Hand-over note, visit to the flight-controls group of a university space institute

They write the landing software for a robotic Moon lander and want to fly it in their hall before it meets real engines. They need a cold-gas lander test vehicle: free-flying, untethered, driven by compressed air only. They want one this year. Their own technicians will fill, fly and repair it, so parts must come off with hand tools.

What they need:
- Flights of up to 10 s, released at 3 m and ending on the floor. A net catches falls.
- The software commands pulsed, on-off engines. These must carry only lunar weight, one sixth of the real one, while the tanks empty. Full attitude control as well.
- Landings at 1 m/s every day and 1.6 m/s now and then, without damage.
- It stands inside a 2.4 m circle and has to pass under a net beam at 1.0 m. One hoist hook lifts it, full.
- 107 kg empty; their control calculations rest on that.
- The hall supplies dry air at 207 bar, 10 to 30 °C. No single failed part may overpressure anything.
- A radio stop that shuts every thruster, and a radio command that empties the tanks within 15 minutes. People stand beside it while it is full, so it needs a state in which nothing can fire.
- It carries their inertial unit: base 92 mm square, four M4 screws on a 78 mm square, two 4 mm dowel holes 78 mm apart. Heading must return within 0.1° after refitting. Their computer is a PC/104 card.

Price aim: 180,000 euros, without the inertial unit.

We have our usual means: machining, sheet and tube work, welding, composites, printing, plastics, rubber, finishing and electronics assembly, with the normal catalogue houses for fluid power, drives, fasteners and sensors.

---

**How much air, and how much thrust**

I budget 165 kg with full tanks, a weight of 1,620 N. Five sixths of that, 1,350 N, has to be cancelled so that the landing engines see lunar weight. They carry the other 270 N.

One set of large pulsed engines could lift everything, but the software would then be flying an Earth lander. So I separate the jobs. One throttled thruster on the centreline cancels gravity, three pulsed descent thrusters do the landing, and six small ones in opposed pairs hold attitude.

A 23 mm throat has 415 mm². At 2.5 MPa and a thrust coefficient of 1.3 it gives 1,350 N. The descent throats are 7 mm, for 105 N each at about 2.2 MPa, so three give 315 N against 270 N.

Choked flow through the main throat is about 2.5 kg/s and the descent thrusters add 0.5 kg/s. Ten seconds cost 30 kg of air. A 60 litre carbon-wrapped cylinder at 20.7 MPa holds nearly 15 kg. Two would be drained dry by one flight. Three hold 44 kg. A fourth adds 16.5 kg of cylinder and 15 kg of air, which the thrusters would have to lift. Three it is.

**Three arms round one column**

Upright cylinders don't fit: deck top at 164 mm, cylinder 732 mm and its adapter 108 mm already make 1,004 mm. I lay them flat, pointing outward at 120°, with their necks toward the centre. The air system stands as a column in the middle, so the thrust line and the mass centre nearly coincide by layout.

Each arm is a box between two decks. A deck is 15 mm aluminium honeycomb between 0.5 mm 5052 skins. Carbon skins of that thickness would save about 2 kg out of 5 kg, but they need lay-up and curing for one vehicle. The price aim decides for flat laser-cut sheet. Solid 6061 blocks replace the honeycomb where the main and descent thrusters, the feet and the hatch load it. The main thrust of up to 1,500 N shears the core round a 124 mm block at 1,500 / (π × 124 × 15) = 0.26 MPa.

Between the decks stand side and end frames, 20 mm deep. A welded tube truss would need a jig, and machining afterwards to bring the tank rings true. I mill each frame in one piece from 6061 plate, with its screw lugs and, in the end frames, the ring. A tank is clamped only at its neck. It slides in the ring on a rubber liner with 0.25 mm of radial play, because it grows under pressure.

**Throttling the big thruster**

The vehicle loses some 30 kg in flight, so the lift must fall from 1,350 to about 1,100 N. A plug pushed into the throat would work against 3 MPa × 415 mm², or 1.2 kN. A ball valve only has to be turned. I use a 52 mm stainless ball with a 32 mm bore, floating between PTFE seats. Shut, I expect it to need 7 to 11 N m, to be measured.

A 5 N m planetary gear motor through 20:60 teeth gives 5 × 3 × 0.9 = 13.5 N m. The stem's 5 mm tang is its weakest section, at about 180 MPa in torsion, which quenched and tempered 42CrMo4 bears, as it yields above 400 MPa in shear. The teeth push with 5,000 / (10 × cos 20°), or 530 N, which puts at most 320 N across either stem bearing (6801 and 6000). The air adds 3 MPa × 113 mm², or 340 N, along the stem, which the outer one takes. Both stay well inside their static ratings, about 0.9 and 1.9 kN. The pinion sees the same 530 N, so a bronze bush supports its far end. There is no brake: seat friction holds the ball, and a separate isolation valve shuts without power.

The descent valves lift a pressure-balanced PCTFE poppet by 2 mm. Their solenoids pull 90 N against 48 N of spring and 20 N of seal. The attitude valves pull 50 N against 29 N of air and 5 N of spring. An attitude jet gives 12 N. At levers of 617 to 693 mm that is 7.4 to 8.3 N m.

If the mass centre lies 3 mm off the thrust line, the main thruster alone makes 4 N m, half of what a jet can answer. So I provide trim: five 0.4 kg discs, 646 mm out, move the centre by 8 mm.

**Cold air, and air that must get out**

A hub joins the tanks and hangs on their tubes, so deck flexing doesn't reach it. Above it stand the isolation valve and a dome-loaded regulator set to 3 MPa. A braided metal hose leads down to the low-pressure manifold. Expanding air may reach −100 °C by the end of a flight, so the regulated side has phenyl silicone O-rings and PTFE hoses.

Each tank has a burst disc at 248 bar, and the hub a relief valve at 228 bar. If the regulator sticks open, a 50 mm disc on the manifold should hold it under 53 bar; that is an estimate. The pilot side has its own relief valve.

The arming key has three positions. At SAFE the tanks keep their air and the thruster supply is open-circuit. The radio stop drops the same relay. A dump valve that opens without power empties the tanks in about 10 minutes by my sum.

**Landing**

Telescopic legs need bearings and dampers. A bow of 80 × 5 mm spring steel under each arm does the job in one piece. Its slotted ends slide outward on acetal slippers, and their friction damps it. At 1.6 m/s I reckon on 30 mm of travel and 6.1 kN a foot: 3 × 6,100 / 165 is 111 m/s², or 11 g. The main nozzle ends 58 mm above the floor, which leaves 28 mm.

**Wiring, assembly and service**

The computer and valve driver sit in a box on the upper deck. Most looms pass down through one 36 mm bushing in that deck; several then follow the neck frames down. The PTFE hoses keep to 55 and 90 mm radii.

The decks are bonded first. Nozzle, throttle and manifold are bolted together by four tie bolts and leak-tested on the bench, then screwed to the lower deck. Frames follow, then the first tank, the hub on its tube, and the other two tanks. The upper deck closes the frame, and the side thrusters, hoses and electronics go on after it. A hatch over the regulator lets it out while the deck stays on, and carries the lifting eye.

The inertial unit sits on a milled seat with one round and one diamond pin. The play of ±(0.03 + 0.02) mm over 78 mm is ±0.037°, so two fittings differ by 0.07° at most.

**Against the brief**

One change called for below isn't in the model yet: it still comes to 121 kg empty.

- 10 s flight from 3 m: missed by my sum, and still to be tested. Thrust should exceed weight for about 9 s, so the last second belongs to the descent, which then can't be braked. Before release weight must come out until the redone air sum gives 10 s; 107 kg empty, or 151 kg full, brings about 9 × 165 / 151 = 9.8 s. Larger cylinders can't do it instead: that second takes a third more air, 31.5 kg with its cylinders, and the spare 125 N lift under 13 kg.
- Lunar weight on pulsed engines: to be tested. By calculation there is 315 N for 270 N, if the regulator passes its flow. Wide open, everything gives 1,745 N against 1,620 N, only 8 % spare.
- Attitude control: to be tested. There is torque about all three axes, but a yaw jet also pushes 12 N sideways, 0.31 m above the tanks' axis. That tilts the vehicle with about 4 N m, which the controller must mix out.
- Landings at 1 and 1.6 m/s: to be drop-tested. The sum holds for a level landing on three feet; a tilted one loads a single foot harder. Level, the bow sees 1,100 MPa and the core beside its blocks nearly 0.8 MPa, so both must be worked out for a tilt before release, and the bow for fatigue from daily landings.
- Envelope: met. The tank covers reach 1,038 mm from the centre, a 2.08 m circle; the rod guard tops out at 858 mm.
- One-hook lift: met by calculation. The M10 eye is rated 230 kg, and the core round the hatch's ring sees 1,620 / (π × 176 × 15), or 0.2 MPa, where such honeycomb bears over 1 MPa.
- PC/104 card: met, it has standoffs on its own hole pattern.
- 107 kg empty: missed. 165 less 44 kg of air is 121 kg, and their calculations must be redone. To spare them that, 14 kg must come out before release, or 22 kg if the regulator weighs 10; if a weight list can't find them, I must ask the group whether they can work with more than 107 kg and less than 10 s.
- Overpressure: to be tested, above all with a stuck regulator; the manifold disc's flow must first be worked out again for the unit I choose. Tank side, regulated side and pilot side have devices. The fill hose and the short passage between isolation valve and regulator have none of their own. Air shut in there at 207 bar and 10 °C reaches 222 bar at 30 °C, which their 250 bar parts bear. The hose empties with the tanks, through its check valve. The passage has a hand bleed, in a port on the regulator's inlet side; without it, somebody could unscrew the regulator with that air shut in below it. A long 4 mm hex key opens it from outside, through the 9 mm gap between two inner posts, before the regulator is loosened.
- Radio stop and safe state: to be tested. The relay shuts the pulsed thrusters at once; the central one stops when the isolation valve has shut and its line is empty. Emptying in 15 minutes: to be tested.
- Inertial heading: met, 0.07° with the seat left in place.
- Hand tools: met for bolted parts. The decks are bonded and can't be opened; a damaged one must be unscrewed from the frames and replaced whole.
- Price: not costed; I must set a priced parts list against the 180,000 euros before release. Sheet skins, frames without weld jigs, catalogue cylinders and steel feet serve it.

The regulator worries me most. I count on Cv 20 in 2 kg, while 250 bar units of that flow tend to weigh about 10 kg. Eight kilograms more is 78 N, over half of my 125 N of spare thrust. A unit must be confirmed before anything is ordered, and its delivery time too: they want the vehicle this year, which no schedule shows yet. The gauge riser's port pattern is also particular to this layout and will be made to order.

design.py (build123d, millimetres) builds the pieces and their assembly, and ends with product, the parts list, where each made piece names the folder of its shop programs. Its other words: bodies: what moves as one, the first standing still; joins: how the copies of a body hold; joints: a tree, each at 0 in the pose drawn; holds_by: the pair that keeps a setting, or hand, or load; flexible: thin and springy; couples: gears, screws, belts and cables; springs: their two ends; cables: drawn only; order: each copy with the way it comes from, and how far; show: about six seconds of the product at work; yearly: how many are made in a year; spec: the ratings, loads, sizes and flows of such a product; drives: what moves each axis; balances: it walks, flies, swims or balances. Part 1 of 5:

FILE: design.py
"""Cold-gas lander test vehicle: three tank bays at 120 degrees round a central air system, with ten thrusters.

In a bay, u runs outward from the centreline, v across it and z up from the soles.
"""

import math
from functools import cache

from build123d import *


INCH = 25.4
BAY_A, BAY_B, BAY_C = BAYS = (180, 300, 60)

# Threads, as (diameter, pitch)
M3, M4, M5, M6, M8, M10 = (3, 0.5), (4, 0.7), (5, 0.8), (6, 1), (8, 1.25), (10, 1.5)
M20_FINE, M24_FINE = (20, 1), (24, 1.5)
M19_FINE, M22_FINE = (19, 1), (22, 1.5)
M8_FINE, M10_FINE, SMA = (8, 1), (10, 0.75), (INCH / 4, INCH / 36)  # coupling and panel thread of an M8 connector (IEC 61076-2-104); 1/4-36 of an SMA jack
FLARE = (7 / 16 * INCH, INCH / 20)  # SAE J514 7/16-20, with a 37 degree cone
ATTITUDE_THREAD, DESCENT_THREAD, TANK_PORT = (9 / 16 * INCH, INCH / 18), (3 / 4 * INCH, INCH / 16), (21 / 16 * INCH, INCH / 12)  # 9/16-18, 3/4-16 and 1-5/16-12, each with an O-ring
G1_8, G1_4, G3_8, G3_4, G1 = (9.728, INCH / 28), (13.157, INCH / 19), (16.662, INCH / 19), (26.441, INCH / 14), (33.249, INCH / 11)
STUD = {G1_8: 8, G1_4: 12, G3_8: 12, G3_4: 16, G1: 18}  # length of a fitting's stud
PORT = {G1_8: 10, G1_4: 14.5, G3_8: 14.5, G3_4: 19, G1: 22}  # depth of a port's full thread
LOCKNUT = {G1_8: (14, 6), G1_4: (19, 8), G1: (41, 11)}  # of an adjustable stud (ISO 1179-3), with its washer and retaining ring: across flats, height
RAISED = {size: height + 1 for size, (_, height) in LOCKNUT.items()}  # from a port's face to the shoulder of such a stud
CLEAR = {M3: 3.4, M4: 4.5, M5: 5.5, M6: 6.6, M8: 9, M10: 11}
SMALL_TUBE, MAIN_TUBE = INCH / 4, INCH * 3 / 4
SMALL_WALL, MAIN_WALL = 0.9, 2
SMALL_HOSE, LARGE_HOSE = (10, 5), (18, 13)  # outside, bore
LARGE_BORE = 12  # of the large hose's ends

BAY_W, BAY_END = 480, 715
NOTCH = BAY_W / 2 * math.tan(math.radians(30))
SKIN_T, CORE_T = 0.5, 15
DECK_T = CORE_T + 2 * SKIN_T
BELLY, FRAME_H = 148, 530
FLOOR = BELLY + DECK_T
CEILING = FLOOR + FRAME_H
ROOF = CEILING + DECK_T
FRAME_Z = FLOOR + FRAME_H / 2
TAP_HOLE, TIE_HOLE, POTTING = 11.5, 12, 0.1  # holes for the chamber tap and the tie bolts' heads; glue line round what is potted in
INSERT_D = {M4: 11, M5: 12, M8: 16, CLEAR[M5]: 12, CLEAR[M6]: 14, TAP_HOLE: 18}  # outside of a potted insert, by its thread or plain hole
THRUST_BLOCK, DESCENT_BLOCK, FOOT_BLOCK, FOOT_BLOCK_R = 124, 68, (115, 87), (20, 3)  # solid blocks in the honeycomb
HATCH_D, HATCH_BORE, HATCH_PCD, HATCH_T, HATCH_SPIGOT = 176, 140, 158, 5, (139.4, 129, 8)  # over the regulator; its spigot: outside, inside, length
HATCH_BOSS, HATCH_ROOM, EYE_SHANK = (100, 40, 26), (76, 56, 8), 17  # a cone on the hatch and one under it: root, top, height

# Truss frames
FRAME_T, FRAME_V = 20, 237  # depth, and the outer face
SIDE_U0, SIDE_U1 = 142, 690
SIDE_L, SIDE_U = SIDE_U1 - SIDE_U0, (SIDE_U0 + SIDE_U1) / 2
FLANGE_T, WEB_T, RAIL_W, LUG_W, LUG_R = 3, 3, 12, 12, 1
BRACE_W, BRACE_RIB, BRACE_H, POCKET_R = 15, 4, 10, 4.5
BOLT_DEPTH = 14  # bolt line, from the back of a frame
BOLT_V, BOLT_U = FRAME_V - FRAME_T + BOLT_DEPTH, SIDE_U1 + BOLT_DEPTH
RAIL_BOLTS = [100 * k for k in range(-2, 3)]
POST_BOLTS = [104 * k for k in range(-2, 3)]
SILL_BOLTS = [80 * k for k in range(-2, 3)]
LINTEL_BOLTS = [-180, -110, 110, 180]
BRACKET_LUGS = [-35, 35]
RING_RIB, RING_OUT = 219, 226  # radii
LINER_T, LINER_W, LINER_PLAY, RING_LEAD, GLUE_LINE = 4, 35, 0.25, 1.5, 0.05
NECK_U, NECK_T, NECK_V, UPRIGHT_W = 305, 20, 105, 10
NECK_PAD, NECK_BEAM, SADDLE = (18, 22), 16, (100, 36)
NECK_SILL, NECK_SILL_BOLTS = 10, (-62, -20, 20, 62)
CAP_EAR, CAP_WALL, CAP_GAP, CAP_BOLT = 14, 6, 1, 41
NECK_LINER, NECK_SQUEEZE, NECK_ARC = 3, 0.4, 176  # rubber in saddle and cap

# Tanks
TANK_Z, TANK_U0, TANK_U1 = 473, 473, 812  # axis height; ends of the cylinder
TANK_R, DOME = 204, 146
HOOP_R, HOOP_LAP, HOOP_BANDS = 206, 4, 10
RING_BORE = HOOP_R + GLUE_LINE + LINER_T + LINER_PLAY
WRAP_IN, LINER_IN = (197, 127), (194.5, 124)  # radius, dome depth
BOSS_D, BOSS_TIP, NECK_D, NECK_END = 70, 1012, 50, 280
SADDLE_R = NECK_D / 2 - NECK_SQUEEZE + NECK_LINER + GLUE_LINE
DOILY_D, DOILY_T = 216, 1.5  # a ring of cloth round the cover's collar
COVER_TIP, COVER_D, COVER_TIP_D, COVER_HOLE, COLLAR_D, COVER_WALL = 1037, 108, 102, 54, 180, 3
ADAPTER_AF, ADAPTER_L, ADAPTER_STUD, ADAPTER_BORE = 41, 108, 16, 15
ADAPTER_WAIST, ADAPTER_PORT = (28, 54, 38), 77  # from, to, diameter; side ports, all from the tank

# Their ends slide outward on slippers, whose friction damps them. Filled, they give 19 mm at 7 g in a landing at 1 m/s, and spring back from 1.6 m/s: 30 mm, 11 g, 1,100 MPa
FOOT_U, FOOT_W, FOOT_T, FOOT_R = 640, 80, 5, 62
FOOT_SPAN, FOOT_TOP, FOOT_SOLE, FOOT_BOLT = 200, 134, 80, (20, 188)
GUARD_D, GUARD_L, GUARD_GRIP = 16, 90, 10
FOOT_SLOT, FOOT_SLIDE, SLIPPER_L, SLIPPER_T = 8.5, 32, 36, 2  # an end slides 28 mm in the hardest landing
SHOULDER_D, SHOULDER_L, FOOT_WASHER = 8, 12, (16, 8.4, 1.6)  # ISO 7379 screw; ISO 7089 washer: outside, bore, thickness
FOOT_Z = BELLY - SLIPPER_T - FOOT_T / 2
FOOT_PATH = [(-FOOT_SPAN, FOOT_Z), (-FOOT_TOP, FOOT_Z), (-FOOT_SOLE, GUARD_D / 2), (FOOT_SOLE, GUARD_D / 2), (FOOT_TOP, FOOT_Z), (FOOT_SPAN, FOOT_Z)]

# Central thruster: its 23 mm throat gives 1,350 N at 2.5 MPa, five sixths of the filled 165 kg, and 1,430 to 1,500 N wide open
CONE = 15  # half angle of an exit cone
MAIN_D, MAIN_L, MAIN_THROAT, MAIN_EXIT, MAIN_FEED = 48, 106, 23, 40, 32
MAIN_FLANGE, MAIN_FLANGE_T, TAP_Z = 104, 12, 123
TAP_FACE, TAP_SPOT, TAP_STUD, TAP_SOCKET = 22, 17, 6, 66  # the tap's spot face: radius, diameter; its connector
TIE, MOUNT_R = 30, 45  # tie bolts, each way from the centreline; screws that hold the flange to the deck

# Throttle valve
VALVE_W, VALVE_FACE, CAVITY, SPIGOT_D, SPIGOT_H = 76, 54, 54, 53.9, 13
BALL_D, BALL_L, TANG_W, TANG_SLOT, TANG_ROOT = 52, 40, 5, 5.05, 18.5
SEAT_LIP = 21
BALL_Z = FLOOR + MAIN_FLANGE_T + VALVE_W / 2
STEM_D, STEM_COLLAR, STEM_END_D, STEM_SHOULDER, STEM_END, STEM_GROOVE = 12, 14.8, 10, 71.5, 80, 36
END_PLAY, BUSH = 0.3, (14, 18, 12)  # under the inner bearing; the pinion's bush: bore, outside, length
INNER_BEARING, OUTER_BEARING = (12, 21, 5, 14.9), (10, 26, 8, 15.1)  # 6801 and 6000: bore, outside, width, inner ring
MODULE, GEAR_TEETH, PINION_TEETH, BACKLASH = 1, 60, 20, 0.1
GEAR_AT, GEAR_W, GEAR_HUB, PINION_HUB = 61, 10, (22, 5), (17, 8.5)
CENTRES = MODULE * (GEAR_TEETH + PINION_TEETH) / 2
KEY_W, KEY_L, KEY_SUNK = 4, 14, 2.5  # DIN 6885 key on a 12 mm shaft
MOTOR_KEY_W, MOTOR_KEY_SUNK, MOTOR_KEY_AT = 2, 1.2, 13.5  # DIN 6885 key on the motor's shaft
STOP_R, STOP_D, DOWEL_D, THROTTLE_TRAVEL = 22, 6, 4, 90
SEAT_PLAY, RING_PRESS, LEAD_IN = 0.01, 0.01, 0.5  # H7 and k6 bearing seats; chamfer at a bore's mouth
EDGE_BREAK = 0.4
DOWEL_HOLE, STOP_HOLE = DOWEL_D - 0.02, STOP_D - 0.02  # reamed for a pressed m6 pin
CASE_H, CASE_W, CASE_NOSE, CASE_BOLT = 30, 74, 66, 31
GEAR_POCKET, MOTOR_POCKET = (33, 18), (21.5, 24)  # radius, depth
MOTOR_D, MOTOR_GEARBOX, MOTOR_CAN, MOTOR_ENCODER = 42, 50, 67, 14
MOTOR_SHAFT, MOTOR_SHAFT_L, MOTOR_BOSS, MOTOR_PCD = 8, 22, (25, 2.5), 32

# Centre column
MANIFOLD_AF, MANIFOLD_H, MANIFOLD_FLOOR = 110, 84, 20
MANIFOLD_Z = BALL_Z + VALVE_W / 2
DESCENT_PORT, ATTITUDE_PORT, FEED_PORT, RELIEF_PORT = 26, 66, 42, 32  # heights on the manifold
RELIEF_FLAT, RELIEF_STEP = 57, 18
HEAD_BORE, HEAD_FLANGE, HEAD_D, HEAD_H, HEAD_WINDOW, HEAD_PCD = 50, (90, 12), 62, 42, (22, 27), 74  # the low side's burst disc; a window's diameter and height
FEED_WAY, SERVICE_WAY = 120, 240  # directions of the downcomer and of the service manifold
HUB_AF, HUB_UP, HUB_DOWN, HUB_BORE = 80, 32, 30, 25
SHUTOFF_H, SHUTOFF_AXIS, SHUTOFF_PISTON, SHUTOFF_STROKE = 78, 38, 32, 30
SHUTOFF_Z = TANK_Z + HUB_UP + RAISED[G1]
REGULATOR_Z, REGULATOR_OUTLET, DOME_PORT, DOME_D = SHUTOFF_Z + SHUTOFF_H + RAISED[G1], 33, 71, 100
BLEED_AT = (240, 40, 14)  # the port to the regulator's inlet: direction from its outlet, radius, height
DUMP_L, DUMP_OUTLET, DUMP_SOCKET_AT, DOME_VALVE_L, DOME_COIL_L = 92, 26, 18, 40, 46
DOWN_D, DOWN_BORE, DOWN_BRAID, DOWN_END, DOWN_R, DOWN_REACH = 35, 32, 44, 22, 120, 165  # a metal hose: its weld ends, bore, braid, length of a weld end
DOWN_RISE = REGULATOR_Z + REGULATOR_OUTLET - MANIFOLD_Z - FEED_PORT
DOWN_FLANGE, DOWN_BOLT = (64, 52, 10), (25, 15)

# Service manifold, measured outward from the centreline and up from the lower deck
SERVICE_T, SERVICE_IN, SERVICE_OUT, SERVICE_LEG = 36, 92, 205, 158
SERVICE_UNDER, SERVICE_TOP, GALLERY_Z, VENT_Z = 116, 191, 160, 134
FILTER_AT, GALLERY_AT, PILOT_AT, SERVICE_BOLTS = 110, 150, 180, (170, 195)
FILTER_H, PILOT_H, RISER_H, CHECK_DROP = 104, 137, 60, 43
RISER_PORTS = ((0, 38), (60, 16))  # direction and height of the dome valve's port, and of the relief valve's

# Gauges, with the G1/4 B stud of EN 837-1: its nose seals on a copper washer, on the floor of a swivel adapter
GAUGE_D, GAUGE_H, GAUGE_STUD, GAUGE_TIP = 54, 32, 11, (5, 2)
GAUGE_WASHER = (9.5, 5.2, 1.5)  # outside, bore, thickness
SWIVEL_H, SWIVEL_FLOOR = 19, 8

# Descent thrusters: 105 N each with the regulator at 3 MPa
DESCENT_U, DESCENT_V = 478, 166
DESCENT_AF, DESCENT_H, DESCENT_NECK, DESCENT_INLET, DESCENT_PCD = 55, 112, (48, 88), 60, 50
DESCENT_SEAT, DESCENT_CHAMBER, SPRING_ROOM = 58, 68, 81  # heights inside the body
DESCENT_THROAT, DESCENT_EXIT, DESCENT_BORE, DESCENT_L, DESCENT_TIP_D = 7, 12, 11, 24, 20
NOZZLE_AF, NOZZLE_PILOT = 25, (17, 50)  # the pilot that centres the seat under the poppet: diameter, height
POPPET_D, POPPET_L, POPPET_GROOVE, POPPET_LIFT, GUIDE_FROM = 12, 26.5, 14, 2, 70.5
POPPET_BALL, POPPET_NOSE, POPPET_HEAD, POPPET_WAIST = 8.5, 9, (14, 4), (9, 9)  # radius of its face; the flat on it; diameter and end of head and waist
POPPET_SLOT, POPPET_WASHER = (7, 1.5, 1.5), (20, 5.3, 1.5)  # for a screwdriver: length, width, depth; under the spring: outside, bore, thickness
ROD_RING, SEAL_GROOVE = (8.75, 1.8), (8.8, 2.4)  # a sliding O-ring, squeezed 11 %; root and width of its groove
SPRING_D, SPRING_WIRE, SPRING_COILS, SPRING_FITTED, SPRING_FREE = 20, 1.6, 3, 16, 29  # 40 N shut
PLATE, PLATE_AT, PLATE_MARGIN, PLATE_HOLE = (150, 140, 3), (22, -26), 10, 36  # the deck's hole lets a socket onto the nozzle

# Attitude thrusters, in three opposed pairs: 12 N each at 3 MPa
ATTITUDE_AF, ATTITUDE_HEX, ATTITUDE_H, ATTITUDE_INLET = 50, 28, 36, 15
ATTITUDE_SEAT, ATTITUDE_FLOOR, ATTITUDE_LIFT = 14, 11, 0.8  # depths inside the body
ATTITUDE_THROAT, ATTITUDE_EXIT, ATTITUDE_MOUTH, ATTITUDE_L, ATTITUDE_TIP_D = 2, 4, (8, 10), 34, 23
ATTITUDE_CONE = 30  # half angle of a countersink
ATTITUDE_BORE, ATTITUDE_RIM = 3, 3.5  # 30 bar hold the seal on this rim with 29 N
ATTITUDE_MOUNT, FACE_SCREW = 9, 20
BUTTON = (8, 4)
PAIR_HALF, PAIR_Z, BANJO = 76, 458, 14
PAIR_B, PAIR_B_TURN, PAIR_C_U = (565, -275), 30, 640
PAIR_A = (617, 70, 786)
BRACKET_T, BRACKET_END, BRACKET_HALF, BRACKET_TONGUE, BRACKET_TOP = 3, 695, 74, 20, 46
JUNCTION, JUNCTION_AT = (20, 60, 22), (660, 445)
YAW_T, YAW_W, YAW_HOLE, YAW_BOLT, YAW_NOTCH = 3, 66, 30, 50, (11, 24)
ROD_D, ROD_R, ROD_H, HOOP_U, HOOP_W, SPINE_U = 10, 25, 143, 672, 160, 507

# Straps, radio and avionics on the upper deck
STRAP_T, STRAP_U, STRAP_W, STRAP_H, STRAP_V = 4, 686, 40, 75, (-234, 124)
STRAP_FEET, STRAP_BOLTS = (-192, 158), (-202, 146)
STRAP_BRACES, STRAP_BRACE_W, STRAP_LEAN, RADIO_TAB = (-174, 87), 24, 12, (90, 42)
RADIO, RADIO_V, RADIO_Z, RADIO_LID, RADIO_BOARD = (40, 154, 38), -85, 733, 20, 1.6
RADIO_WALL, RADIO_BACK, RADIO_ENDS, RADIO_FLOOR = 3, 9, 11, 4
RADIO_STEPS, LID_LIP = ((18, 0.4), (33, 1.2)), (24, 7)  # height and depth of the steps in the case's front; reach and thickness of the lid's lip over the strap
RADIO_SCREWS, RADIO_MOUNT, RADIO_JACKS = (12, 72), (30, 22), (-49, 39)
ANTENNA_AT, ANTENNA_BASE, WHIP = (558, -83), (26, 17), 83  # a quarter wave at 900 MHz
HANDLE_AT, HANDLE_W, HANDLE_H, HANDLE_SPAN, HAT_FOOT = (622, -130), 35, 92, 126, 24
BOX_AT, BOX, BOX_T, BOX_FLANGE, TRAY_T, BOX_BOLT_V = (264, -135), (184, 140, 136), 1, 16, 2, 40
UMBILICAL_AT = (-70, 63)
LOOM_HOLE, LOOM_AT = 36, -64
BOARD, BOARD_R, BOARD_AT, BOARD_HOLES, BOARD_LIFT = (130, 110, 1.6), 3, 23, (60, 50), 25
COMPUTER, COMPUTER_LIFT = (95.9, 90.2, 1.6), 10  # PC/104 card
COMPUTER_HOLES = [(42.86, 37.47), (-42.86, 40), (-42.86, -40), (42.86, -36.2)]  # PC/104
IMU_AT, IMU_D, IMU_H, IMU_BASE, IMU_BOLT = 165, 89, 82, (92, 8), 39
SEAT, SEAT_BOLT = (140, 100, 8), 60
SEAT_PIN_L, SEAT_PIN_PROUD, DIAMOND_D, DIAMOND_LAND = 12, 5, 3.98, 1  # the diamond pin's head is as long as the pins stand proud
HOSE_HOLE, HOSE_V = 24, -165

# Equipment on the lower deck
BATTERY, BATTERY_AT, BATTERY_STRAP, BATTERY_HOOK, BATTERY_PLAY = (140, 70, 65), (215, -152), (40, 2), (30, 18), 1
BATTERY_PAD, PAD_SQUEEZE = (100, 60, 4), 1.2  # foam that keeps it tight under its strap
BATTERY_TOP = BATTERY_PAD[2] - PAD_SQUEEZE + BATTERY[2]
CONVERTER, CONVERTER_AT, CONVERTER_BOLT = (110, 60, 52), (400, -150), 49
ANGLE_T = 3
FILL_AT, FILL_W, FILL_H, FILL_FOOT, FILL_HOLE, FILL_BOLTS = (650, 10, 226), 66, 88, 58, 22.5, (36, 58)
KEY_AT, KEY_W_PANEL, KEY_H, KEY_FOOT, KEY_HOLE, KEY_BOLTS = (668, 110, 194), 56, 52, 40, 19.2, (95, 125)
TAP_U, TAP_NUT, NIPPLE_Z, NIPPLE_H = 250, 6, 8, 20
TRIM, TRIM_V, TRIM_COUNT = (80, 10), 90, 5
VENT_R, VENT_V, VENT_U, VENT_TAIL, VENT_JOG, VENT_END = 12, 244, 150, 184, 195, 134
VENT_AXIS, VENT_SOCKET, DRAIN_Z, DRAIN_TURN, DRAIN_OUT = 12, 16, 200, 256, 288
DUMP_Z, DUMP_OUT = 415, 284
TIE_HEIGHTS = (235, 310, 400)
DECK_RUN, POWER_RUN, BATTERY_RUN = FLOOR + 10, 94, 333  # height of cables on the deck, v of the supply, u of the battery lead

UP, DOWN = (0, 0, 1), (0, 0, -1)
ON_BASE = (Align.CENTER, Align.CENTER, Align.MIN)


def polar(angle, r=1.0, z=0.0):
    return (r * math.cos(math.radians(angle)), r * math.sin(math.radians(angle)), z)


def bay(angle, u=0, v=0, z=0):
    """A place in a bay."""
    return Rot(0, 0, angle) * Pos(u, v, z)


def spot(place, x=0, y=0, z=0):
    return tuple((place * Pos(x, y, z)).position)


def aim(at, axis, x=None):
    """The place at a point whose z lies along axis."""
    return Plane(origin=at, x_dir=x, z_dir=axis).location


def corners(x, y):
    return [(x, y), (-x, y), (-x, -y), (x, -y)]


def tap_drill(thread):
    return round(thread[0] - thread[1], 1)


def drilled(at, along, d, depth, reamed=False):
    """A hole; depth is that of its full diameter."""
    return dict(at=tuple(at), along=tuple(along), d=d, depth=depth, reamed=reamed)


def tapped(at, along, thread, length, depth=None):
    return dict(drilled(at, along, tap_drill(thread), depth or length + 3 * thread[1]), thread=thread, length=length)


def port(at, along, thread, passage, reach):
    """A tapped port, and the passage that leads on from it."""
    return [tapped(at, along, thread, PORT[thread], PORT[thread] + 2 * thread[1]), drilled(at, along, passage, reach)]


def drill_point(d):
    return d / 2 / math.tan(math.radians(59))


def cut_holes(holes):
    """Takes a list of holes out of the part that is being built."""
    tools = []
    for hole in holes:
        r, depth = hole["d"] / 2, hole["depth"]
        wall = [(hole["thread"][0] / 2, -2), (hole["thread"][0] / 2, hole["length"]), (r, hole["length"])] if "thread" in hole else [(r, -2)]
        outline = Wire.make_polygon([(x, 0, z) for x, z in [(0, -2), *wall, (r, depth), (0, depth + drill_point(2 * r))]])
        tools.append(Solid.revolve(Face(outline), 360, Axis.Z).moved(aim(hole["at"], hole["along"])))
    for tool in tools:
        add(tool, mode=Mode.SUBTRACT, clean=False)


def round_edge(part, d, centre):
    """The round edge of this diameter about a point."""
    return [edge for edge in part.edges().filter_by(GeomType.CIRCLE) if abs(2 * edge.radius - d) < 0.02 and (edge.arc_center - Vector(centre)).length < 0.01]


def lathe_section(*runs):
    """Half of a round piece, from runs of (diameter, z)."""
    with BuildSketch(Plane.XZ) as half:
        Polygon(*[(d / 2, z) for run in runs for d, z in run], align=None)
    return half.sketch


def hexagon(af, z=0, turn=30):
    """A hexagon with a flat toward +x."""
    with BuildSketch(Plane.XY.offset(z)) as outline:
        RegularPolygon(af / 2, 6, major_radius=False, rotation=turn)
    return outline.sketch


def across_corners(af):
    return af / math.cos(math.radians(30))


def strip(path, t, r, plane=Plane.XY):
    """The edge of a bent strip: its middle line, thickness and inside radius."""
    with BuildSketch(plane) as edge:
        with BuildLine():
            FilletPolyline(*path, radius=r + t / 2)
        trace(line_width=t)
    return edge.sketch.clean()


def ring_across(line, outside, bore):
    with BuildSketch(Plane(line @ 0, z_dir=line % 0)) as ring:
        Circle(outside / 2)
        if bore:
            Circle(bore / 2, mode=Mode.SUBTRACT)
    return ring.sketch


def bent_tube(path, r, outside, bore=0):
    with BuildPart() as tube:
        with BuildLine() as middle:
            FilletPolyline(*path, radius=r)
        sweep(ring_across(middle.wire(), outside, bore), path=middle.wire())
    return tube.part


def pocket_corners(sketch):
    """The corners of a pocket that a cutter leaves round."""
    found = []
    for face in sketch.faces():
        for vertex in face.vertices():
            here = Vector(vertex)
            ways = [e % 0 if (e @ 0 - here).length < 1e-5 else -(e % 1) for e in face.edges() if min((e @ 0 - here).length, (e @ 1 - here).length) < 1e-5]
            if len(ways) == 2 and (ways[0] + ways[1]).length > 0.02 and face.is_inside(here + (ways[0] + ways[1]).normalized() * 0.2):
                found.append(vertex)
    return found


def bar(a, b, width, mode=Mode.ADD):
    """A straight bar from a to b, in the sketch that is being built."""
    run = Vector(b[0] - a[0], b[1] - a[1])
    with Locations(((a[0] + b[0]) / 2, (a[1] + b[1]) / 2)):
        Rectangle(run.length, width, rotation=math.degrees(math.atan2(run.Y, run.X)), mode=mode)


def cone_length(throat, mouth, half_angle=CONE):
    return (mouth - throat) / 2 / math.tan(math.radians(half_angle))


def gland(d, cord):
    """Diameter and depth of the recess for an O-ring round a stud or spigot."""
    return d + 2.2 * cord, 0.8 * cord


# ---------------------------------------------------------------- decks

DECK_OUTLINE = [spot(bay(a, u, v))[:2] for a in sorted(BAYS) for u, v in ((NOTCH, -BAY_W / 2), (BAY_END, -BAY_W / 2), (BAY_END, BAY_W / 2))]
RAIL_SPOTS = [(a, SIDE_U + du, side * BOLT_V) for a in BAYS for side in (1, -1) for du in RAIL_BOLTS]
SILL_SPOTS = [(a, BOLT_U, v) for a in BAYS for v in SILL_BOLTS]
LINTEL_SPOTS = [(a, BOLT_U, v) for a in BAYS for v in LINTEL_BOLTS]
NECK_SPOTS = [(a, NECK_U, v) for a in BAYS for v in (NECK_V, -NECK_V)]
NECK_SILL_SPOTS = [(a, NECK_U, v) for a in BAYS for v in NECK_SILL_BOLTS]
FOOT_SPOTS = [(a, FOOT_U + du, v) for a in BAYS for du, v in corners(*FOOT_BOLT)]
CORNER_U = SIDE_U1 + FRAME_T
CORNER_SPOTS = [(a, u, v) for a, u, v in RAIL_SPOTS + SILL_SPOTS if u > CORNER_U - FOOT_BLOCK[0] and abs(v) > FRAME_V - FOOT_BLOCK[1]]  # frame screws that go into the foot blocks
FOOT_BLOCKS = [bay(a, CORNER_U, side * FRAME_V, CORE_T / 2) * Rot(90 - 90 * side, 0, 0) * Pos(0, 0, -CORE_T / 2) for a in BAYS for side in (1, -1)]  # every other one is turned over
HATCH_SPOTS = [(k, HATCH_PCD / 2, 0) for k in range(30, 360, 60)]
DESCENT_CENTRES = [(a, DESCENT_U, DESCENT_V) for a in BAYS]
DESCENT_BOLTS = [polar(k, DESCENT_PCD / 2)[:2] for k in (90, 210, 330)]
DESCENT_SPOTS = [(a, DESCENT_U + du, DESCENT_V + dv) for a in BAYS for du, dv in DESCENT_BOLTS]
PLATE_BOLTS = [(PLATE_AT[0] + du, PLATE_AT[1] + dv) for du, dv in corners(PLATE[0] / 2 - PLATE_MARGIN, PLATE[1] / 2 - PLATE_MARGIN)]
PLATE_SPOTS = [(a, DESCENT_U + du, DESCENT_V + dv) for a in BAYS for du, dv in PLATE_BOLTS]
TIE_SPOTS = [(0, x, y) for x, y in corners(TIE, TIE)]
MOUNT_SPOTS = [(k, MOUNT_R, 0) for k in range(0, 360, 90)]
SERVICE_SPOTS = [(SERVICE_WAY, r, 0) for r in SERVICE_BOLTS]
BATTERY_BOLT = BATTERY[1] / 2 + BATTERY_STRAP[1] + HAT_FOOT - 10
BATTERY_SPOTS = [(BAY_A, BATTERY_AT[0], BATTERY_AT[1] + dv) for dv in (BATTERY_BOLT, -BATTERY_BOLT)]
CONVERTER_SPOTS = [(BAY_A, CONVERTER_AT[0] + du, CONVERTER_AT[1]) for du in (CONVERTER_BOLT, -CONVERTER_BOLT)]
FILL_SPOTS = [(BAY_B, FOOT_U, v) for v in FILL_BOLTS]
KEY_SPOTS = [(BAY_A, FOOT_U, v) for v in KEY_BOLTS]
TRIM_SPOTS = [(BAY_C, FOOT_U, TRIM_V), (BAY_A, FOOT_U, -TRIM_V), (BAY_B, FOOT_U, -TRIM_V)]
ROD_SPOTS = [(BAY_A, HOOP_U, PAIR_A[1] + HOOP_W / 2), (BAY_A, HOOP_U, PAIR_A[1] - HOOP_W / 2), (BAY_A, SPINE_U, PAIR_A[1])]
YAW_SPOTS = [(BAY_A, PAIR_A[0], PAIR_A[1] + dv) for dv in (YAW_BOLT, -YAW_BOLT)]
STRAP_SPOTS = [(BAY_B, STRAP_U, v) for v in STRAP_BOLTS]
ANTENNA_SPOT = (BAY_B, *ANTENNA_AT)
HANDLE_BOLT = HANDLE_SPAN / 2 + STRAP_T + HAT_FOOT - 9
HANDLE_SPOTS = [(BAY_C, HANDLE_AT[0], HANDLE_AT[1] + dv) for dv in (HANDLE_BOLT, -HANDLE_BOLT)]
BOX_BOLTS = corners(BOX[0] / 2 + BOX_FLANGE - 7, BOX_BOLT_V)
BOX_SPOTS = [(BAY_C, BOX_AT[0] + du, BOX_AT[1] + dv) for du, dv in BOX_BOLTS]
SEAT_SPOTS = [(FEED_WAY, IMU_AT + dr, 0) for dr in (SEAT_BOLT, -SEAT_BOLT)]
LOOM_SPOT = (BAY_C, BOX_AT[0] + LOOM_AT, BOX_AT[1])
HOSE_U = PAIR_A[0] - (ATTITUDE_AF / 2 + BANJO) * math.cos(math.radians(30))
HOSE_SPOT = (BAY_A, HOSE_U, HOSE_V)

CENTRE = (0, 0, 0)
NOZZLE_HOLE = MAIN_D + 0.4

# Each deck's holes, by their thread or plain diameter: those in potted inserts, and those in blocks or in the honeycomb itself
LOWER_INSERTS = {
    M5: [place for place in RAIL_SPOTS + SILL_SPOTS if place not in CORNER_SPOTS] + PLATE_SPOTS + BATTERY_SPOTS + CONVERTER_SPOTS + FILL_SPOTS + KEY_SPOTS,
    M8: TRIM_SPOTS,
    CLEAR[M5]: NECK_SILL_SPOTS,
    CLEAR[M6]: NECK_SPOTS + SERVICE_SPOTS,
    TAP_HOLE: [(BAY_A, TAP_U, 0)],
}
UPPER_INSERTS = {
    M5: RAIL_SPOTS + YAW_SPOTS + STRAP_SPOTS + HANDLE_SPOTS + SEAT_SPOTS + [ANTENNA_SPOT],
    M4: BOX_SPOTS,
    CLEAR[M5]: LINTEL_SPOTS + ROD_SPOTS,
    CLEAR[M6]: NECK_SPOTS,
}
LOWER_HOLES = {FOOT_SLOT: FOOT_SPOTS, CLEAR[M5]: DESCENT_SPOTS + CORNER_SPOTS, CLEAR[M6]: MOUNT_SPOTS, TIE_HOLE: TIE_SPOTS, PLATE_HOLE: DESCENT_CENTRES, NOZZLE_HOLE: [CENTRE]}
UPPER_HOLES = {HATCH_BORE: [CENTRE], M6: HATCH_SPOTS, LOOM_HOLE: [LOOM_SPOT], HOSE_HOLE: [HOSE_SPOT]}


def plan(place):
    return spot(bay(*place))[:2]


def hole_size(size):
    return size[0] if isinstance(size, tuple) else size


def deck_skin(inserts, holes):
    with BuildPart() as skin:
        with BuildSketch():
            Polygon(*DECK_OUTLINE, align=None)
            for size, places in [*inserts.items(), *holes.items()]:
                with Locations(*map(plan, places)):
                    Circle(CLEAR.get(size, size) / 2, mode=Mode.SUBTRACT)
        extrude(amount=SKIN_T)
    return skin.part


def corner_outline(spare=0):
    """A foot block, from the outer corner of its two frames."""
    with BuildSketch() as outline:
        with Locations((spare, spare)):
            Rectangle(FOOT_BLOCK[0] + 2 * spare, FOOT_BLOCK[1] + 2 * spare, align=Align.MAX)
        inner, *others = outline.vertices().sort_by(Axis((0, 0, 0), (1, 1, 0)))
        fillet(others, FOOT_BLOCK_R[1] + spare)
        fillet(outline.vertices().sort_by_distance(inner)[0], FOOT_BLOCK_R[0] + spare)
    return outline.sketch


def deck_core(inserts, holes, round_blocks, foot_blocks=()):
    """Honeycomb sheet, trimmed to the skins and cut out for what is potted in; its edge is filled 20 deep. Its cells are drawn solid"""
    with BuildPart() as core:
        with BuildSketch():
            Polygon(*DECK_OUTLINE, align=None)
            potted = [(INSERT_D[size], places) for size, places in inserts.items()] + round_blocks
            for d, places in [(d + 2 * POTTING, places) for d, places in potted] + [(hole_size(size), places) for size, places in holes.items()]:
                with Locations(*map(plan, places)):
                    Circle(d / 2, mode=Mode.SUBTRACT)
        extrude(amount=CORE_T)
        for place in foot_blocks:
            extrude(place * corner_outline(POTTING), amount=CORE_T, mode=Mode.SUBTRACT)
    return core.part


def make_lower_skin():
    return deck_skin(LOWER_INSERTS, LOWER_HOLES)


def make_upper_skin():
    return deck_skin(UPPER_INSERTS, UPPER_HOLES)


def make_lower_core():
    return deck_core(LOWER_INSERTS, LOWER_HOLES, [(THRUST_BLOCK, [CENTRE]), (DESCENT_BLOCK, DESCENT_CENTRES)], FOOT_BLOCKS)


def make_upper_core():
    return deck_core(UPPER_INSERTS, UPPER_HOLES, [(HATCH_D, [CENTRE])])


def block_holes(size, spots):
    return [tapped((x, y, CORE_T), DOWN, size, CORE_T + 2 * size[1]) if isinstance(size, tuple) else drilled((x, y, CORE_T), DOWN, size, CORE_T + 1) for x, y in spots]


THRUST_BLOCK_HOLES = block_holes(TIE_HOLE, map(plan, TIE_SPOTS)) + block_holes(CLEAR[M6], map(plan, MOUNT_SPOTS))
DESCENT_BLOCK_HOLES = block_holes(CLEAR[M5], DESCENT_BOLTS)
HATCH_RING_HOLES = block_holes(M6, map(plan, HATCH_SPOTS))
FOOT_BLOCK_HOLES = [hole for size, spots in ((M6, FOOT_SPOTS), (M5, CORNER_SPOTS)) for hole in block_holes(size, [(u - CORNER_U, v - FRAME_V) for a, u, v in spots if a == BAY_A and v > 0])]


def round_block(d, bore, holes):
    with BuildPart() as block:
        Cylinder(d / 2, CORE_T, align=ON_BASE)
        if bore:
            Hole(bore / 2)
        cut_holes(holes)
    return block.part


def make_thrust_block():
    return round_block(THRUST_BLOCK, NOZZLE_HOLE, THRUST_BLOCK_HOLES)


def make_descent_block():
    return round_block(DESCENT_BLOCK, PLATE_HOLE, DESCENT_BLOCK_HOLES)


def make_hatch_ring():
    return round_block(HATCH_D, HATCH_BORE, HATCH_RING_HOLES)


def make_foot_block():
    """Fills the corner of the deck, from a foot's end to under both frames, and is screwed to each. In the hardest landing the core beside it bears under 0.8 MPa of shear."""
    with BuildPart() as block:
        extrude(corner_outline(), amount=CORE_T)
        cut_holes(FOOT_BLOCK_HOLES)
    return block.part


HATCH_ABOVE = [(HATCH_BOSS[1], HATCH_BOSS[2]), (HATCH_BOSS[0], HATCH_T), (HATCH_D - 2, HATCH_T), (HATCH_D, HATCH_T - 1)]
HATCH_BELOW = [(HATCH_SPIGOT[0] - 2, -HATCH_SPIGOT[2]), (HATCH_SPIGOT[0], 1 - HATCH_SPIGOT[2]), (HATCH_SPIGOT[0], 0), (HATCH_D, 0)]
HATCH_INSIDE = [(HATCH_SPIGOT[1], -HATCH_SPIGOT[2]), (HATCH_SPIGOT[1], 0), (HATCH_ROOM[0], 0), (HATCH_ROOM[1], HATCH_ROOM[2])]
HATCH_EYE = tapped((0, 0, HATCH_BOSS[2]), DOWN, M10, EYE_SHANK + 4)
HATCH_HOLES = [drilled((*plan(place), HATCH_T), DOWN, CLEAR[M6], HATCH_T + 1) for place in HATCH_SPOTS]


def make_hatch():
    """Carries the lifting eye, and stands 10 mm clear of the regulator. That and the isolation valve are screwed out and lifted through its opening."""
    with BuildPart() as hatch:
        revolve(lathe_section([(0, HATCH_BOSS[2])], HATCH_ABOVE, HATCH_BELOW[::-1], HATCH_INSIDE, [(0, HATCH_ROOM[2])]), Axis.Z)
        cut_holes([HATCH_EYE, *HATCH_HOLES])
    return hatch.part


# ---------------------------------------------------------------- frames

RING_Y = TANK_Z - FRAME_Z
SIDE_HOLES = [
    *[drilled((x, s * FRAME_H / 2, BOLT_DEPTH), (0, -s, 0), CLEAR[M5], RAIL_W + 1) for s in (1, -1) for x in RAIL_BOLTS],
    *[tapped((SIDE_L / 2, y, BOLT_DEPTH), (-1, 0, 0), M5, RAIL_W + 2) for y in POST_BOLTS],
    *[tapped(((SIDE_L - RAIL_W) / 2, y, FRAME_T), DOWN, M5, 13) for y in BRACKET_LUGS],
]
END_HOLES = [
    *[drilled((x, -FRAME_H / 2, BOLT_DEPTH), (0, 1, 0), CLEAR[M5], RAIL_W + 1) for x in SILL_BOLTS],
    *[tapped((x, FRAME_H / 2, BOLT_DEPTH), (0, -1, 0), M5, RAIL_W + 2) for x in LINTEL_BOLTS],
    *[drilled((s * BOLT_V, y, FRAME_T), DOWN, CLEAR[M5], FRAME_T + 1) for s in (1, -1) for y in POST_BOLTS],
]
NECK_HOLES = [
    *[tapped((x, s * FRAME_H / 2, NECK_T / 2), (0, -s, 0), M6, 16) for s in (1, -1) for x in (NECK_V, -NECK_V)],
    *[tapped((x, -FRAME_H / 2, NECK_T / 2), (0, 1, 0), M5, NECK_SILL + 2) for x in NECK_SILL_BOLTS],
    *[tapped((x, RING_Y - CAP_GAP / 2, NECK_T / 2), (0, -1, 0), M6, 18) for x in (CAP_BOLT, -CAP_BOLT)],
]
CAP_HOLES = [drilled((x, CAP_EAR + CAP_GAP / 2, NECK_T / 2), (0, -1, 0), CLEAR[M6], CAP_EAR + 1) for x in (CAP_BOLT, -CAP_BOLT)]


def inside_flange(length, rail_lugs, post_lugs):
    """What lies within a frame's flange and its bolt lugs."""
    with BuildSketch() as room:
        Rectangle(length - 2 * FLANGE_T, FRAME_H - 2 * FLANGE_T)
        with Locations(*[(x, side * (FRAME_H - RAIL_W) / 2) for x, side in rail_lugs]):
            RectangleRounded(LUG_W, RAIL_W, LUG_R, mode=Mode.SUBTRACT)
        with Locations(*[(side * (length - RAIL_W) / 2, y) for side, y in post_lugs]):
            RectangleRounded(RAIL_W, LUG_W, LUG_R, mode=Mode.SUBTRACT)
    return room.sketch


def make_side_frame():
    """A cross-braced panel of tee section, machined from plate."""
    room = inside_flange(SIDE_L, [(x, s) for x in RAIL_BOLTS for s in (1, -1)], [(1, y) for y in POST_BOLTS + BRACKET_LUGS])
    ends = corners(SIDE_L / 2, FRAME_H / 2)
    with BuildPart() as frame:
        Box(SIDE_L, FRAME_H, FRAME_T, align=ON_BASE)
        with BuildSketch(Plane.XY.offset(BRACE_H)) as relief:
            add(room)
            fillet(pocket_corners(relief.sketch_local), POCKET_R)
        extrude(amount=FRAME_T, mode=Mode.SUBTRACT)
        with BuildSketch(Plane.XY.offset(WEB_T)) as pockets:
            add(room)
            for a, b in zip(ends[:2], ends[2:]):
                bar(a, b, BRACE_RIB, Mode.SUBTRACT)
            fillet(pocket_corners(pockets.sketch_local), POCKET_R)
        extrude(amount=FRAME_T, mode=Mode.SUBTRACT)
        with BuildSketch() as windows:
            Rectangle(SIDE_L - 2 * RAIL_W, FRAME_H - 2 * RAIL_W)
            for a, b in zip(ends[:2], ends[2:]):
                bar(a, b, BRACE_W, Mode.SUBTRACT)
            fillet(pocket_corners(windows.sketch_local), POCKET_R)
        extrude(amount=FRAME_T, mode=Mode.SUBTRACT)
        cut_holes(SIDE_HOLES)
    return frame.part


def make_end_frame():
    """Four struts carry the ring in which the tank rests; only its neck is clamped, so it slides here as it grows."""
    width, centre = 2 * FRAME_V, (0, RING_Y)
    room = inside_flange(width, [(x, -1) for x in SILL_BOLTS] + [(x, 1) for x in LINTEL_BOLTS], [(s, y) for s in (1, -1) for y in POST_BOLTS])
    with BuildPart() as frame:
        Box(width, FRAME_H, FRAME_T, align=ON_BASE)
        with BuildSketch(Plane.XY.offset(BRACE_H)) as relief:
            add(room)
            fillet(pocket_corners(relief.sketch_local), POCKET_R)
        extrude(amount=FRAME_T, mode=Mode.SUBTRACT)
        with BuildSketch(Plane.XY.offset(WEB_T)) as pockets:
            add(room)
            with Locations(centre):
                Circle(RING_RIB, mode=Mode.SUBTRACT)
            for corner in corners(FRAME_V, FRAME_H / 2):
                bar(centre, corner, BRACE_RIB, Mode.SUBTRACT)
            fillet(pocket_corners(pockets.sketch_local), POCKET_R)
        extrude(amount=FRAME_T, mode=Mode.SUBTRACT)
        with BuildSketch() as windows:
            Rectangle(width - 2 * RAIL_W, FRAME_H - 2 * RAIL_W)
            with Locations(centre):
                Circle(RING_OUT, mode=Mode.SUBTRACT)
            for corner in corners(FRAME_V, FRAME_H / 2):
                bar(centre, corner, BRACE_W, Mode.SUBTRACT)
            fillet(pocket_corners(windows.sketch_local), POCKET_R)
            with Locations(centre):
                Circle(RING_BORE)
        extrude(amount=FRAME_T, mode=Mode.SUBTRACT)
        chamfer(round_edge(frame, 2 * RING_BORE, (*centre, BRACE_H)), RING_LEAD)
        cut_holes(END_HOLES)
    return frame.part


def make_neck_frame():
    """Two uprights on a sill, and a saddle that holds the tank's neck against its shoulder."""
    top = RING_Y - CAP_GAP / 2
    with BuildPart() as frame:
        with BuildSketch() as outline:
            with Locations((NECK_V, 0), (-NECK_V, 0)):
                Rectangle(UPRIGHT_W, FRAME_H)
            with Locations(*corners(NECK_V, (FRAME_H - NECK_PAD[1]) / 2)):
                Rectangle(*NECK_PAD)
            with Locations((0, top - SADDLE[1] / 2)):
                Rectangle(*SADDLE)
            with Locations((0, top - SADDLE[1] + NECK_BEAM / 2)):
                Rectangle(2 * NECK_V, NECK_BEAM)
            with Locations((0, (NECK_SILL - FRAME_H) / 2)):
                Rectangle(2 * NECK_V, NECK_SILL)
            fillet([v for v in outline.vertices() if abs(v.Y - NECK_SILL + FRAME_H / 2) < 0.1], 3.5)
            fillet([v for v in outline.vertices() if abs(abs(v.X) - NECK_V) < UPRIGHT_W / 2 + 0.1 and abs(v.Y) > FRAME_H / 4], 3.5)
            fillet([v for v in outline.vertices() if abs(v.X) < NECK_V and top - SADDLE[1] - 1 < v.Y < top - 1], 6)
            with Locations((0, RING_Y)):
                Circle(SADDLE_R, mode=Mode.SUBTRACT)
        extrude(amount=NECK_T)
        cut_holes(NECK_HOLES)
    return frame.part


def make_neck_cap():
    with BuildPart() as cap:
        with BuildSketch() as outline:
            Circle(SADDLE_R + CAP_WALL)
            Rectangle(SADDLE[0], 2 * CAP_EAR + CAP_GAP)
            fillet([v for v in outline.vertices() if v.Y > 1 and abs(v.X) < SADDLE[0] / 2 - 1], POCKET_R)
            Circle(SADDLE_R, mode=Mode.SUBTRACT)
            split(bisect_by=Plane.XZ.offset(-CAP_GAP / 2), keep=Keep.BOTTOM)
        extrude(amount=NECK_T)
        cut_holes(CAP_HOLES)
    return cap.part


RING_STRIP, NECK_STRIP = (HOOP_R + GLUE_LINE, LINER_T, LINER_W, 359.5), (NECK_D / 2 - NECK_SQUEEZE, NECK_LINER, NECK_T, NECK_ARC)


def rubber_strip(r, t, width, arc):
    with BuildPart() as liner:
        revolve(lathe_section([(2 * (r + t), 0), (2 * (r + t), width), (2 * r, width), (2 * r, 0)]), Axis.Z, arc)
    return liner.part


def make_ring_liner():
    """Glued round the tank, from strip of 3, 4 or 5 mm to suit its winding. It slides into the ring, and is tight there once the tank has grown 0.5 mm in diameter."""
    return rubber_strip(*RING_STRIP)


def make_neck_liner():
    """Lets a neck settle in line with its tube"""
    return rubber_strip(*NECK_STRIP)


BOW_R = FOOT_R + FOOT_T / 2
FOOT_KNEE = FOOT_TOP + BOW_R * math.tan(math.atan2(FOOT_Z - GUARD_D / 2, FOOT_TOP - FOOT_SOLE) / 2)  # where an end's flat meets its bend
SLOT_TURN = math.degrees((FOOT_SLIDE - FOOT_BOLT[1] + FOOT_KNEE) / BOW_R)


def make_foot():
    """Each end has two slots, which run on from its flat into its bend."""
    run = 0.6 * FOOT_SLIDE
    halves = [Pos(0, FOOT_BOLT[1] - run / 2, FOOT_Z), Pos(0, FOOT_KNEE, FOOT_Z - BOW_R) * Rot(SLOT_TURN, 0, 0) * Pos(0, run / 2, BOW_R)]
    with BuildPart() as foot:
        extrude(strip(FOOT_PATH, FOOT_T, FOOT_R, Plane.YZ), amount=FOOT_W / 2, both=True)
        for half in halves:
            with BuildSketch(half, Rot(0, 0, 180) * half):
                with GridLocations(2 * FOOT_BOLT[0], 0, 2, 1):
                    SlotCenterToCenter(run, FOOT_SLOT, rotation=90)
            extrude(amount=2 * FOOT_T, both=True, mode=Mode.SUBTRACT)
    return foot.part


def make_slipper():
    """A foot's end rocks and slides on it"""
    with BuildPart() as slipper:
        with BuildSketch():
            RectangleRounded(FOOT_W, SLIPPER_L, 3)
            with GridLocations(2 * FOOT_BOLT[0], 0, 2, 1):
                Circle(SHOULDER_D / 2 + 0.15, mode=Mode.SUBTRACT)
        extrude(amount=SLIPPER_T)
    return slipper.part


def make_foot_guard():
    """Rubber edge trim."""
    with BuildPart() as guard:
        with BuildSketch():
            Circle(GUARD_D / 2)
            with Locations((GUARD_D / 2 - GUARD_GRIP, 0)):
                Rectangle(GUARD_D, FOOT_T, align=(Align.MIN, Align.CENTER), mode=Mode.SUBTRACT)
        extrude(amount=GUARD_L / 2, both=True)
    return guard.part

# ---------------------------------------------------------------- tanks, along z, which is u

def capsule(r, dome):
    """Half the section of a cylinder with two elliptical domes."""
    with BuildSketch(Plane.XZ) as half:
        with BuildLine():
            EllipticalCenterArc((0, TANK_U1), r, dome, start_angle=0, arc_size=90)
            Line((0, TANK_U1 + dome), (0, TANK_U0 - dome))
            EllipticalCenterArc((0, TANK_U0), r, dome, start_angle=270, arc_size=90)
            Line((r, TANK_U0), (r, TANK_U1))
        make_face()
    return half.sketch


def make_tank_wrap():
    """Polar windings, and over them the ring of cloth on the outer dome and the bands of the hoop winding."""
    with BuildPart() as wrap:
        revolve(capsule(TANK_R + DOILY_T, DOME + DOILY_T), Axis.Z)
        revolve(lathe_section([(COLLAR_D + 1, TANK_U1), (DOILY_D, TANK_U1), (DOILY_D, COVER_TIP), (COLLAR_D + 1, COVER_TIP)]), Axis.Z, mode=Mode.INTERSECT)
        revolve(capsule(TANK_R, DOME), Axis.Z)
        start, end = TANK_U0 - HOOP_LAP, TANK_U1 + HOOP_LAP
        seams = [(2 * HOOP_R - dip, start + k * (end - start) / HOOP_BANDS + dz) for k in range(1, HOOP_BANDS) for dip, dz in ((0, -2.5), (1.2, 0), (0, 2.5))]
        revolve(lathe_section([(0, start), (2 * HOOP_R, start)], seams, [(2 * HOOP_R, end), (0, end)]), Axis.Z)
        revolve(capsule(*WRAP_IN), Axis.Z, mode=Mode.SUBTRACT)
        Cylinder(BOSS_D / 2, COVER_TIP, align=ON_BASE, mode=Mode.SUBTRACT)
    return wrap.part


STUD_GLAND = gland(TANK_PORT[0], 2.5)


def make_tank_liner():
    """With a 1-5/16-12 port in its neck and a blind outer boss."""
    shoulder = NECK_U + NECK_T / 2
    with BuildPart() as liner:
        revolve(capsule(*WRAP_IN), Axis.Z)
        revolve(lathe_section([(0, NECK_END), (NECK_D - 2, NECK_END), (NECK_D, NECK_END + 1), (NECK_D, shoulder), (BOSS_D, shoulder), (BOSS_D, BOSS_TIP), (0, BOSS_TIP)]), Axis.Z)
        revolve(capsule(*LINER_IN), Axis.Z, mode=Mode.SUBTRACT)
        mouth, floor = NECK_END + STUD_GLAND[1], NECK_END + ADAPTER_STUD + 4
        revolve(lathe_section([(0, NECK_END), (STUD_GLAND[0], NECK_END), (STUD_GLAND[0], mouth), (TANK_PORT[0], mouth), (TANK_PORT[0], floor), (25, floor), (25, TANK_U0), (0, TANK_U0)]), Axis.Z, mode=Mode.SUBTRACT)
        cut_holes([drilled((0, 0, BOSS_TIP), DOWN, 16, 20)])
    return liner.part


def make_boss_cover():
    root, wall = TANK_U1 + DOME, 2 * COVER_WALL
    with BuildPart() as cover:
        revolve(capsule(TANK_R + COVER_WALL, DOME + COVER_WALL), Axis.Z)
        with Locations((0, 0, TANK_U1)):
            Cylinder(COLLAR_D / 2, 2 * DOME, align=ON_BASE, mode=Mode.INTERSECT)
        revolve(lathe_section([(0, root - 10), (COVER_D + 14, root - 10), (COVER_D + 14, root - 4), (COVER_D, root + 4), (COVER_TIP_D, COVER_TIP), (0, COVER_TIP)]), Axis.Z)
        fillet(cover.edges().group_by(Axis.Z)[-1], 6)
        fillet(round_edge(cover, COVER_D, (0, 0, root + 4)), 14)
        revolve(lathe_section([(0, TANK_U1), (COVER_D - wall, TANK_U1), (COVER_TIP_D - wall - 2, COVER_TIP - wall), (COVER_HOLE, COVER_TIP - wall), (COVER_HOLE, COVER_TIP), (0, COVER_TIP)]), Axis.Z, mode=Mode.SUBTRACT)
        revolve(capsule(TANK_R + 0.1, DOME + 0.1), Axis.Z, mode=Mode.SUBTRACT)
    return cover.part


def stud(thread, length):
    """(diameter, z) of a threaded stud below z = 0, from its tip."""
    d, pitch = thread
    lead = round(0.7 * pitch, 1)
    return [(d - 2 * lead, -length), (d, lead - length), (d, 0)]


def relief(thread):
    """Diameter and width of the groove in which a turned thread runs out."""
    d, pitch = thread
    return round(d - 1.4 * pitch, 1), math.ceil(3.2 * pitch) / 2


def turned_stud(thread, length):
    root, width = relief(thread)
    return [*stud(thread, length)[:-1], (thread[0], -width), (root, -width), (root, 0)]


ADAPTER_BAR = math.ceil(across_corners(ADAPTER_AF))
ADAPTER_OUTSIDE = [*turned_stud(TANK_PORT, ADAPTER_STUD), (ADAPTER_BAR - 2, 0), (ADAPTER_BAR, 1), (ADAPTER_BAR, ADAPTER_WAIST[0] - 2), (ADAPTER_WAIST[2], ADAPTER_WAIST[0] + 3),
                   (ADAPTER_WAIST[2], ADAPTER_WAIST[1] - 3), (ADAPTER_BAR, ADAPTER_WAIST[1] + 2), (ADAPTER_BAR, ADAPTER_L - 2), (ADAPTER_AF, ADAPTER_L)]
ADAPTER_END = tapped((0, 0, ADAPTER_L), DOWN, G3_4, PORT[G3_4], 22)
ADAPTER_HOLES = [tapped((ADAPTER_AF / 2, 0, ADAPTER_PORT), (-1, 0, 0), G1_4, 19, 21), tapped((-ADAPTER_AF / 2, 0, ADAPTER_PORT), (1, 0, 0), G1_8, PORT[G1_8], 17)]


def make_tank_adapter():
    """Leads from the tank's port to the main tube, with ports for an instrument and a burst disc."""
    with BuildPart() as adapter:
        extrude(hexagon(ADAPTER_AF, -ADAPTER_STUD), amount=ADAPTER_STUD + ADAPTER_L)
        revolve(lathe_section(ADAPTER_OUTSIDE, [(ADAPTER_BORE, ADAPTER_L), (ADAPTER_BORE, -ADAPTER_STUD)]), Axis.Z, mode=Mode.INTERSECT)
        cut_holes([ADAPTER_END, *ADAPTER_HOLES])
    return adapter.part


MAIN_SOCKET, SMALL_SOCKET = 16, 10  # from a connector's shoulder to the end of its tube
TANK_TUBE_L = NECK_END - ADAPTER_L - HUB_AF / 2 - 2 * MAIN_SOCKET


def straight_tube(d, wall, length):
    with BuildPart() as tube:
        with BuildSketch():
            Circle(d / 2)
            Circle(d / 2 - wall, mode=Mode.SUBTRACT)
        extrude(amount=length)
    return tube.part


def make_tank_tube():
    return straight_tube(MAIN_TUBE, MAIN_WALL, TANK_TUBE_L)


# ---------------------------------------------------------------- central thruster and throttle valve

SPIGOT_GLAND = (CAVITY + 5, 1.6)  # for an O-ring 54 x 2
MAIN_THROAT_Z = cone_length(MAIN_THROAT, MAIN_EXIT) - MAIN_L
MAIN_TOP = MAIN_FLANGE_T + SPIGOT_H
MAIN_RIM = [(MAIN_FLANGE - 2 * EDGE_BREAK, 0), (MAIN_FLANGE, EDGE_BREAK), (MAIN_FLANGE, MAIN_FLANGE_T - EDGE_BREAK), (MAIN_FLANGE - 2 * EDGE_BREAK, MAIN_FLANGE_T)]
MAIN_OUTSIDE = [(MAIN_D - 1, -MAIN_L), (MAIN_D, 0.5 - MAIN_L), (MAIN_D, 0), *MAIN_RIM, (SPIGOT_D, MAIN_FLANGE_T), (SPIGOT_D, MAIN_TOP - 1), (SPIGOT_D - 2, MAIN_TOP)]
MAIN_LIP = [(MAIN_EXIT - 2 * EDGE_BREAK * math.tan(math.radians(CONE)), EDGE_BREAK - MAIN_L), (MAIN_EXIT + 2 * EDGE_BREAK, -MAIN_L)]
MAIN_INSIDE = [(MAIN_FEED, MAIN_TOP), (MAIN_FEED, MAIN_THROAT_Z + 3 + cone_length(MAIN_THROAT, MAIN_FEED, 30)), (MAIN_THROAT, MAIN_THROAT_Z + 3), (MAIN_THROAT, MAIN_THROAT_Z), *MAIN_LIP]
MAIN_HOLES = [
    *[drilled((x, y, MAIN_FLANGE_T), DOWN, CLEAR[M6], MAIN_FLANGE_T + 1) for x, y in corners(TIE, TIE)],
    *[tapped((*plan(place), 0), UP, M6, MAIN_FLANGE_T + 2) for place in MOUNT_SPOTS],
    tapped((-TAP_FACE, 0, TAP_Z - FLOOR), (1, 0, 0), G1_8, PORT[G1_8]),
]


def make_central_nozzle():
    with BuildPart() as nozzle:
        revolve(lathe_section(MAIN_OUTSIDE, MAIN_INSIDE), Axis.Z)
        with Locations(aim((-TAP_FACE, 0, TAP_Z - FLOOR), (-1, 0, 0))):
            Cylinder(TAP_SPOT / 2, MAIN_D, align=ON_BASE, mode=Mode.SUBTRACT)
        cut_holes(MAIN_HOLES)
    return nozzle.part


CASE_SCREWS, CASE_DOWELS = corners(CASE_BOLT, CASE_BOLT)[::2], corners(CASE_BOLT, CASE_BOLT)[1::2]
DOWEL_DEPTH = 12
VALVE_TIE_HOLES = [drilled((x, y, VALVE_W / 2), DOWN, CLEAR[M6], VALVE_W + 1) for x, y in corners(TIE, TIE)]
VALVE_FACE_HOLES = [
    drilled((VALVE_FACE, 0, 0), (-1, 0, 0), STEM_D, VALVE_FACE - TANG_ROOT, reamed=True),
    *[tapped((VALVE_FACE, y, z), (-1, 0, 0), M5, 12) for y, z in CASE_SCREWS],
    *[drilled((VALVE_FACE, y, z), (-1, 0, 0), DOWEL_HOLE, DOWEL_DEPTH, reamed=True) for y, z in CASE_DOWELS],
    drilled((VALVE_FACE, -STOP_R, 0), (-1, 0, 0), STOP_HOLE, DOWEL_DEPTH, reamed=True),
    drilled((VALVE_FACE, CENTRES, 0), (-1, 0, 0), BUSH[0] + 1, BUSH[2] - 2),
]
BEARING_SEAT, BUSH_SEAT = INNER_BEARING[2] + END_PLAY, BUSH[1] - 0.04


def make_throttle_body():
    """Round the ball's centre; the stem leaves along +x, where a wing shuts the gear case and carries the pinion's far end."""
    half = VALVE_W / 2
    with BuildPart() as body:
        with BuildSketch():
            Polygon((-half, -half), (VALVE_FACE, -half), (VALVE_FACE, CASE_NOSE), (half, CASE_NOSE), (half, half), (-half, half), align=None)
        extrude(amount=half, both=True)
        Cylinder(CAVITY / 2, VALVE_W, mode=Mode.SUBTRACT)
        with Locations((0, 0, half), (0, 0, -half)):
            Cylinder(SPIGOT_GLAND[0] / 2, 2 * SPIGOT_GLAND[1], mode=Mode.SUBTRACT)
        with BuildSketch(Plane.YZ.offset(VALVE_FACE)):
            Circle((INNER_BEARING[1] + SEAT_PLAY) / 2)  # seat of a 6801 bearing
        extrude(amount=-BEARING_SEAT, mode=Mode.SUBTRACT)
        with BuildSketch(Plane.YZ.offset(VALVE_FACE)):
            Circle(INNER_BEARING[3] / 2 + 1)  # clears its inner ring
        extrude(amount=-BEARING_SEAT - 0.5, mode=Mode.SUBTRACT)
        with BuildSketch(Plane.YZ.offset(VALVE_FACE)):
            with Locations((CENTRES, 0)):
                Circle(BUSH_SEAT / 2)
        extrude(amount=-BUSH[2], mode=Mode.SUBTRACT)
        cut_holes(VALVE_TIE_HOLES + VALVE_FACE_HOLES)
        chamfer(round_edge(body, INNER_BEARING[1], (VALVE_FACE, 0, 0)) + round_edge(body, STEM_D, (VALVE_FACE - BEARING_SEAT - 0.5, 0, 0)), LEAD_IN)
        chamfer(round_edge(body, BUSH_SEAT, (VALVE_FACE, CENTRES, 0)), LEAD_IN)
    return body.part
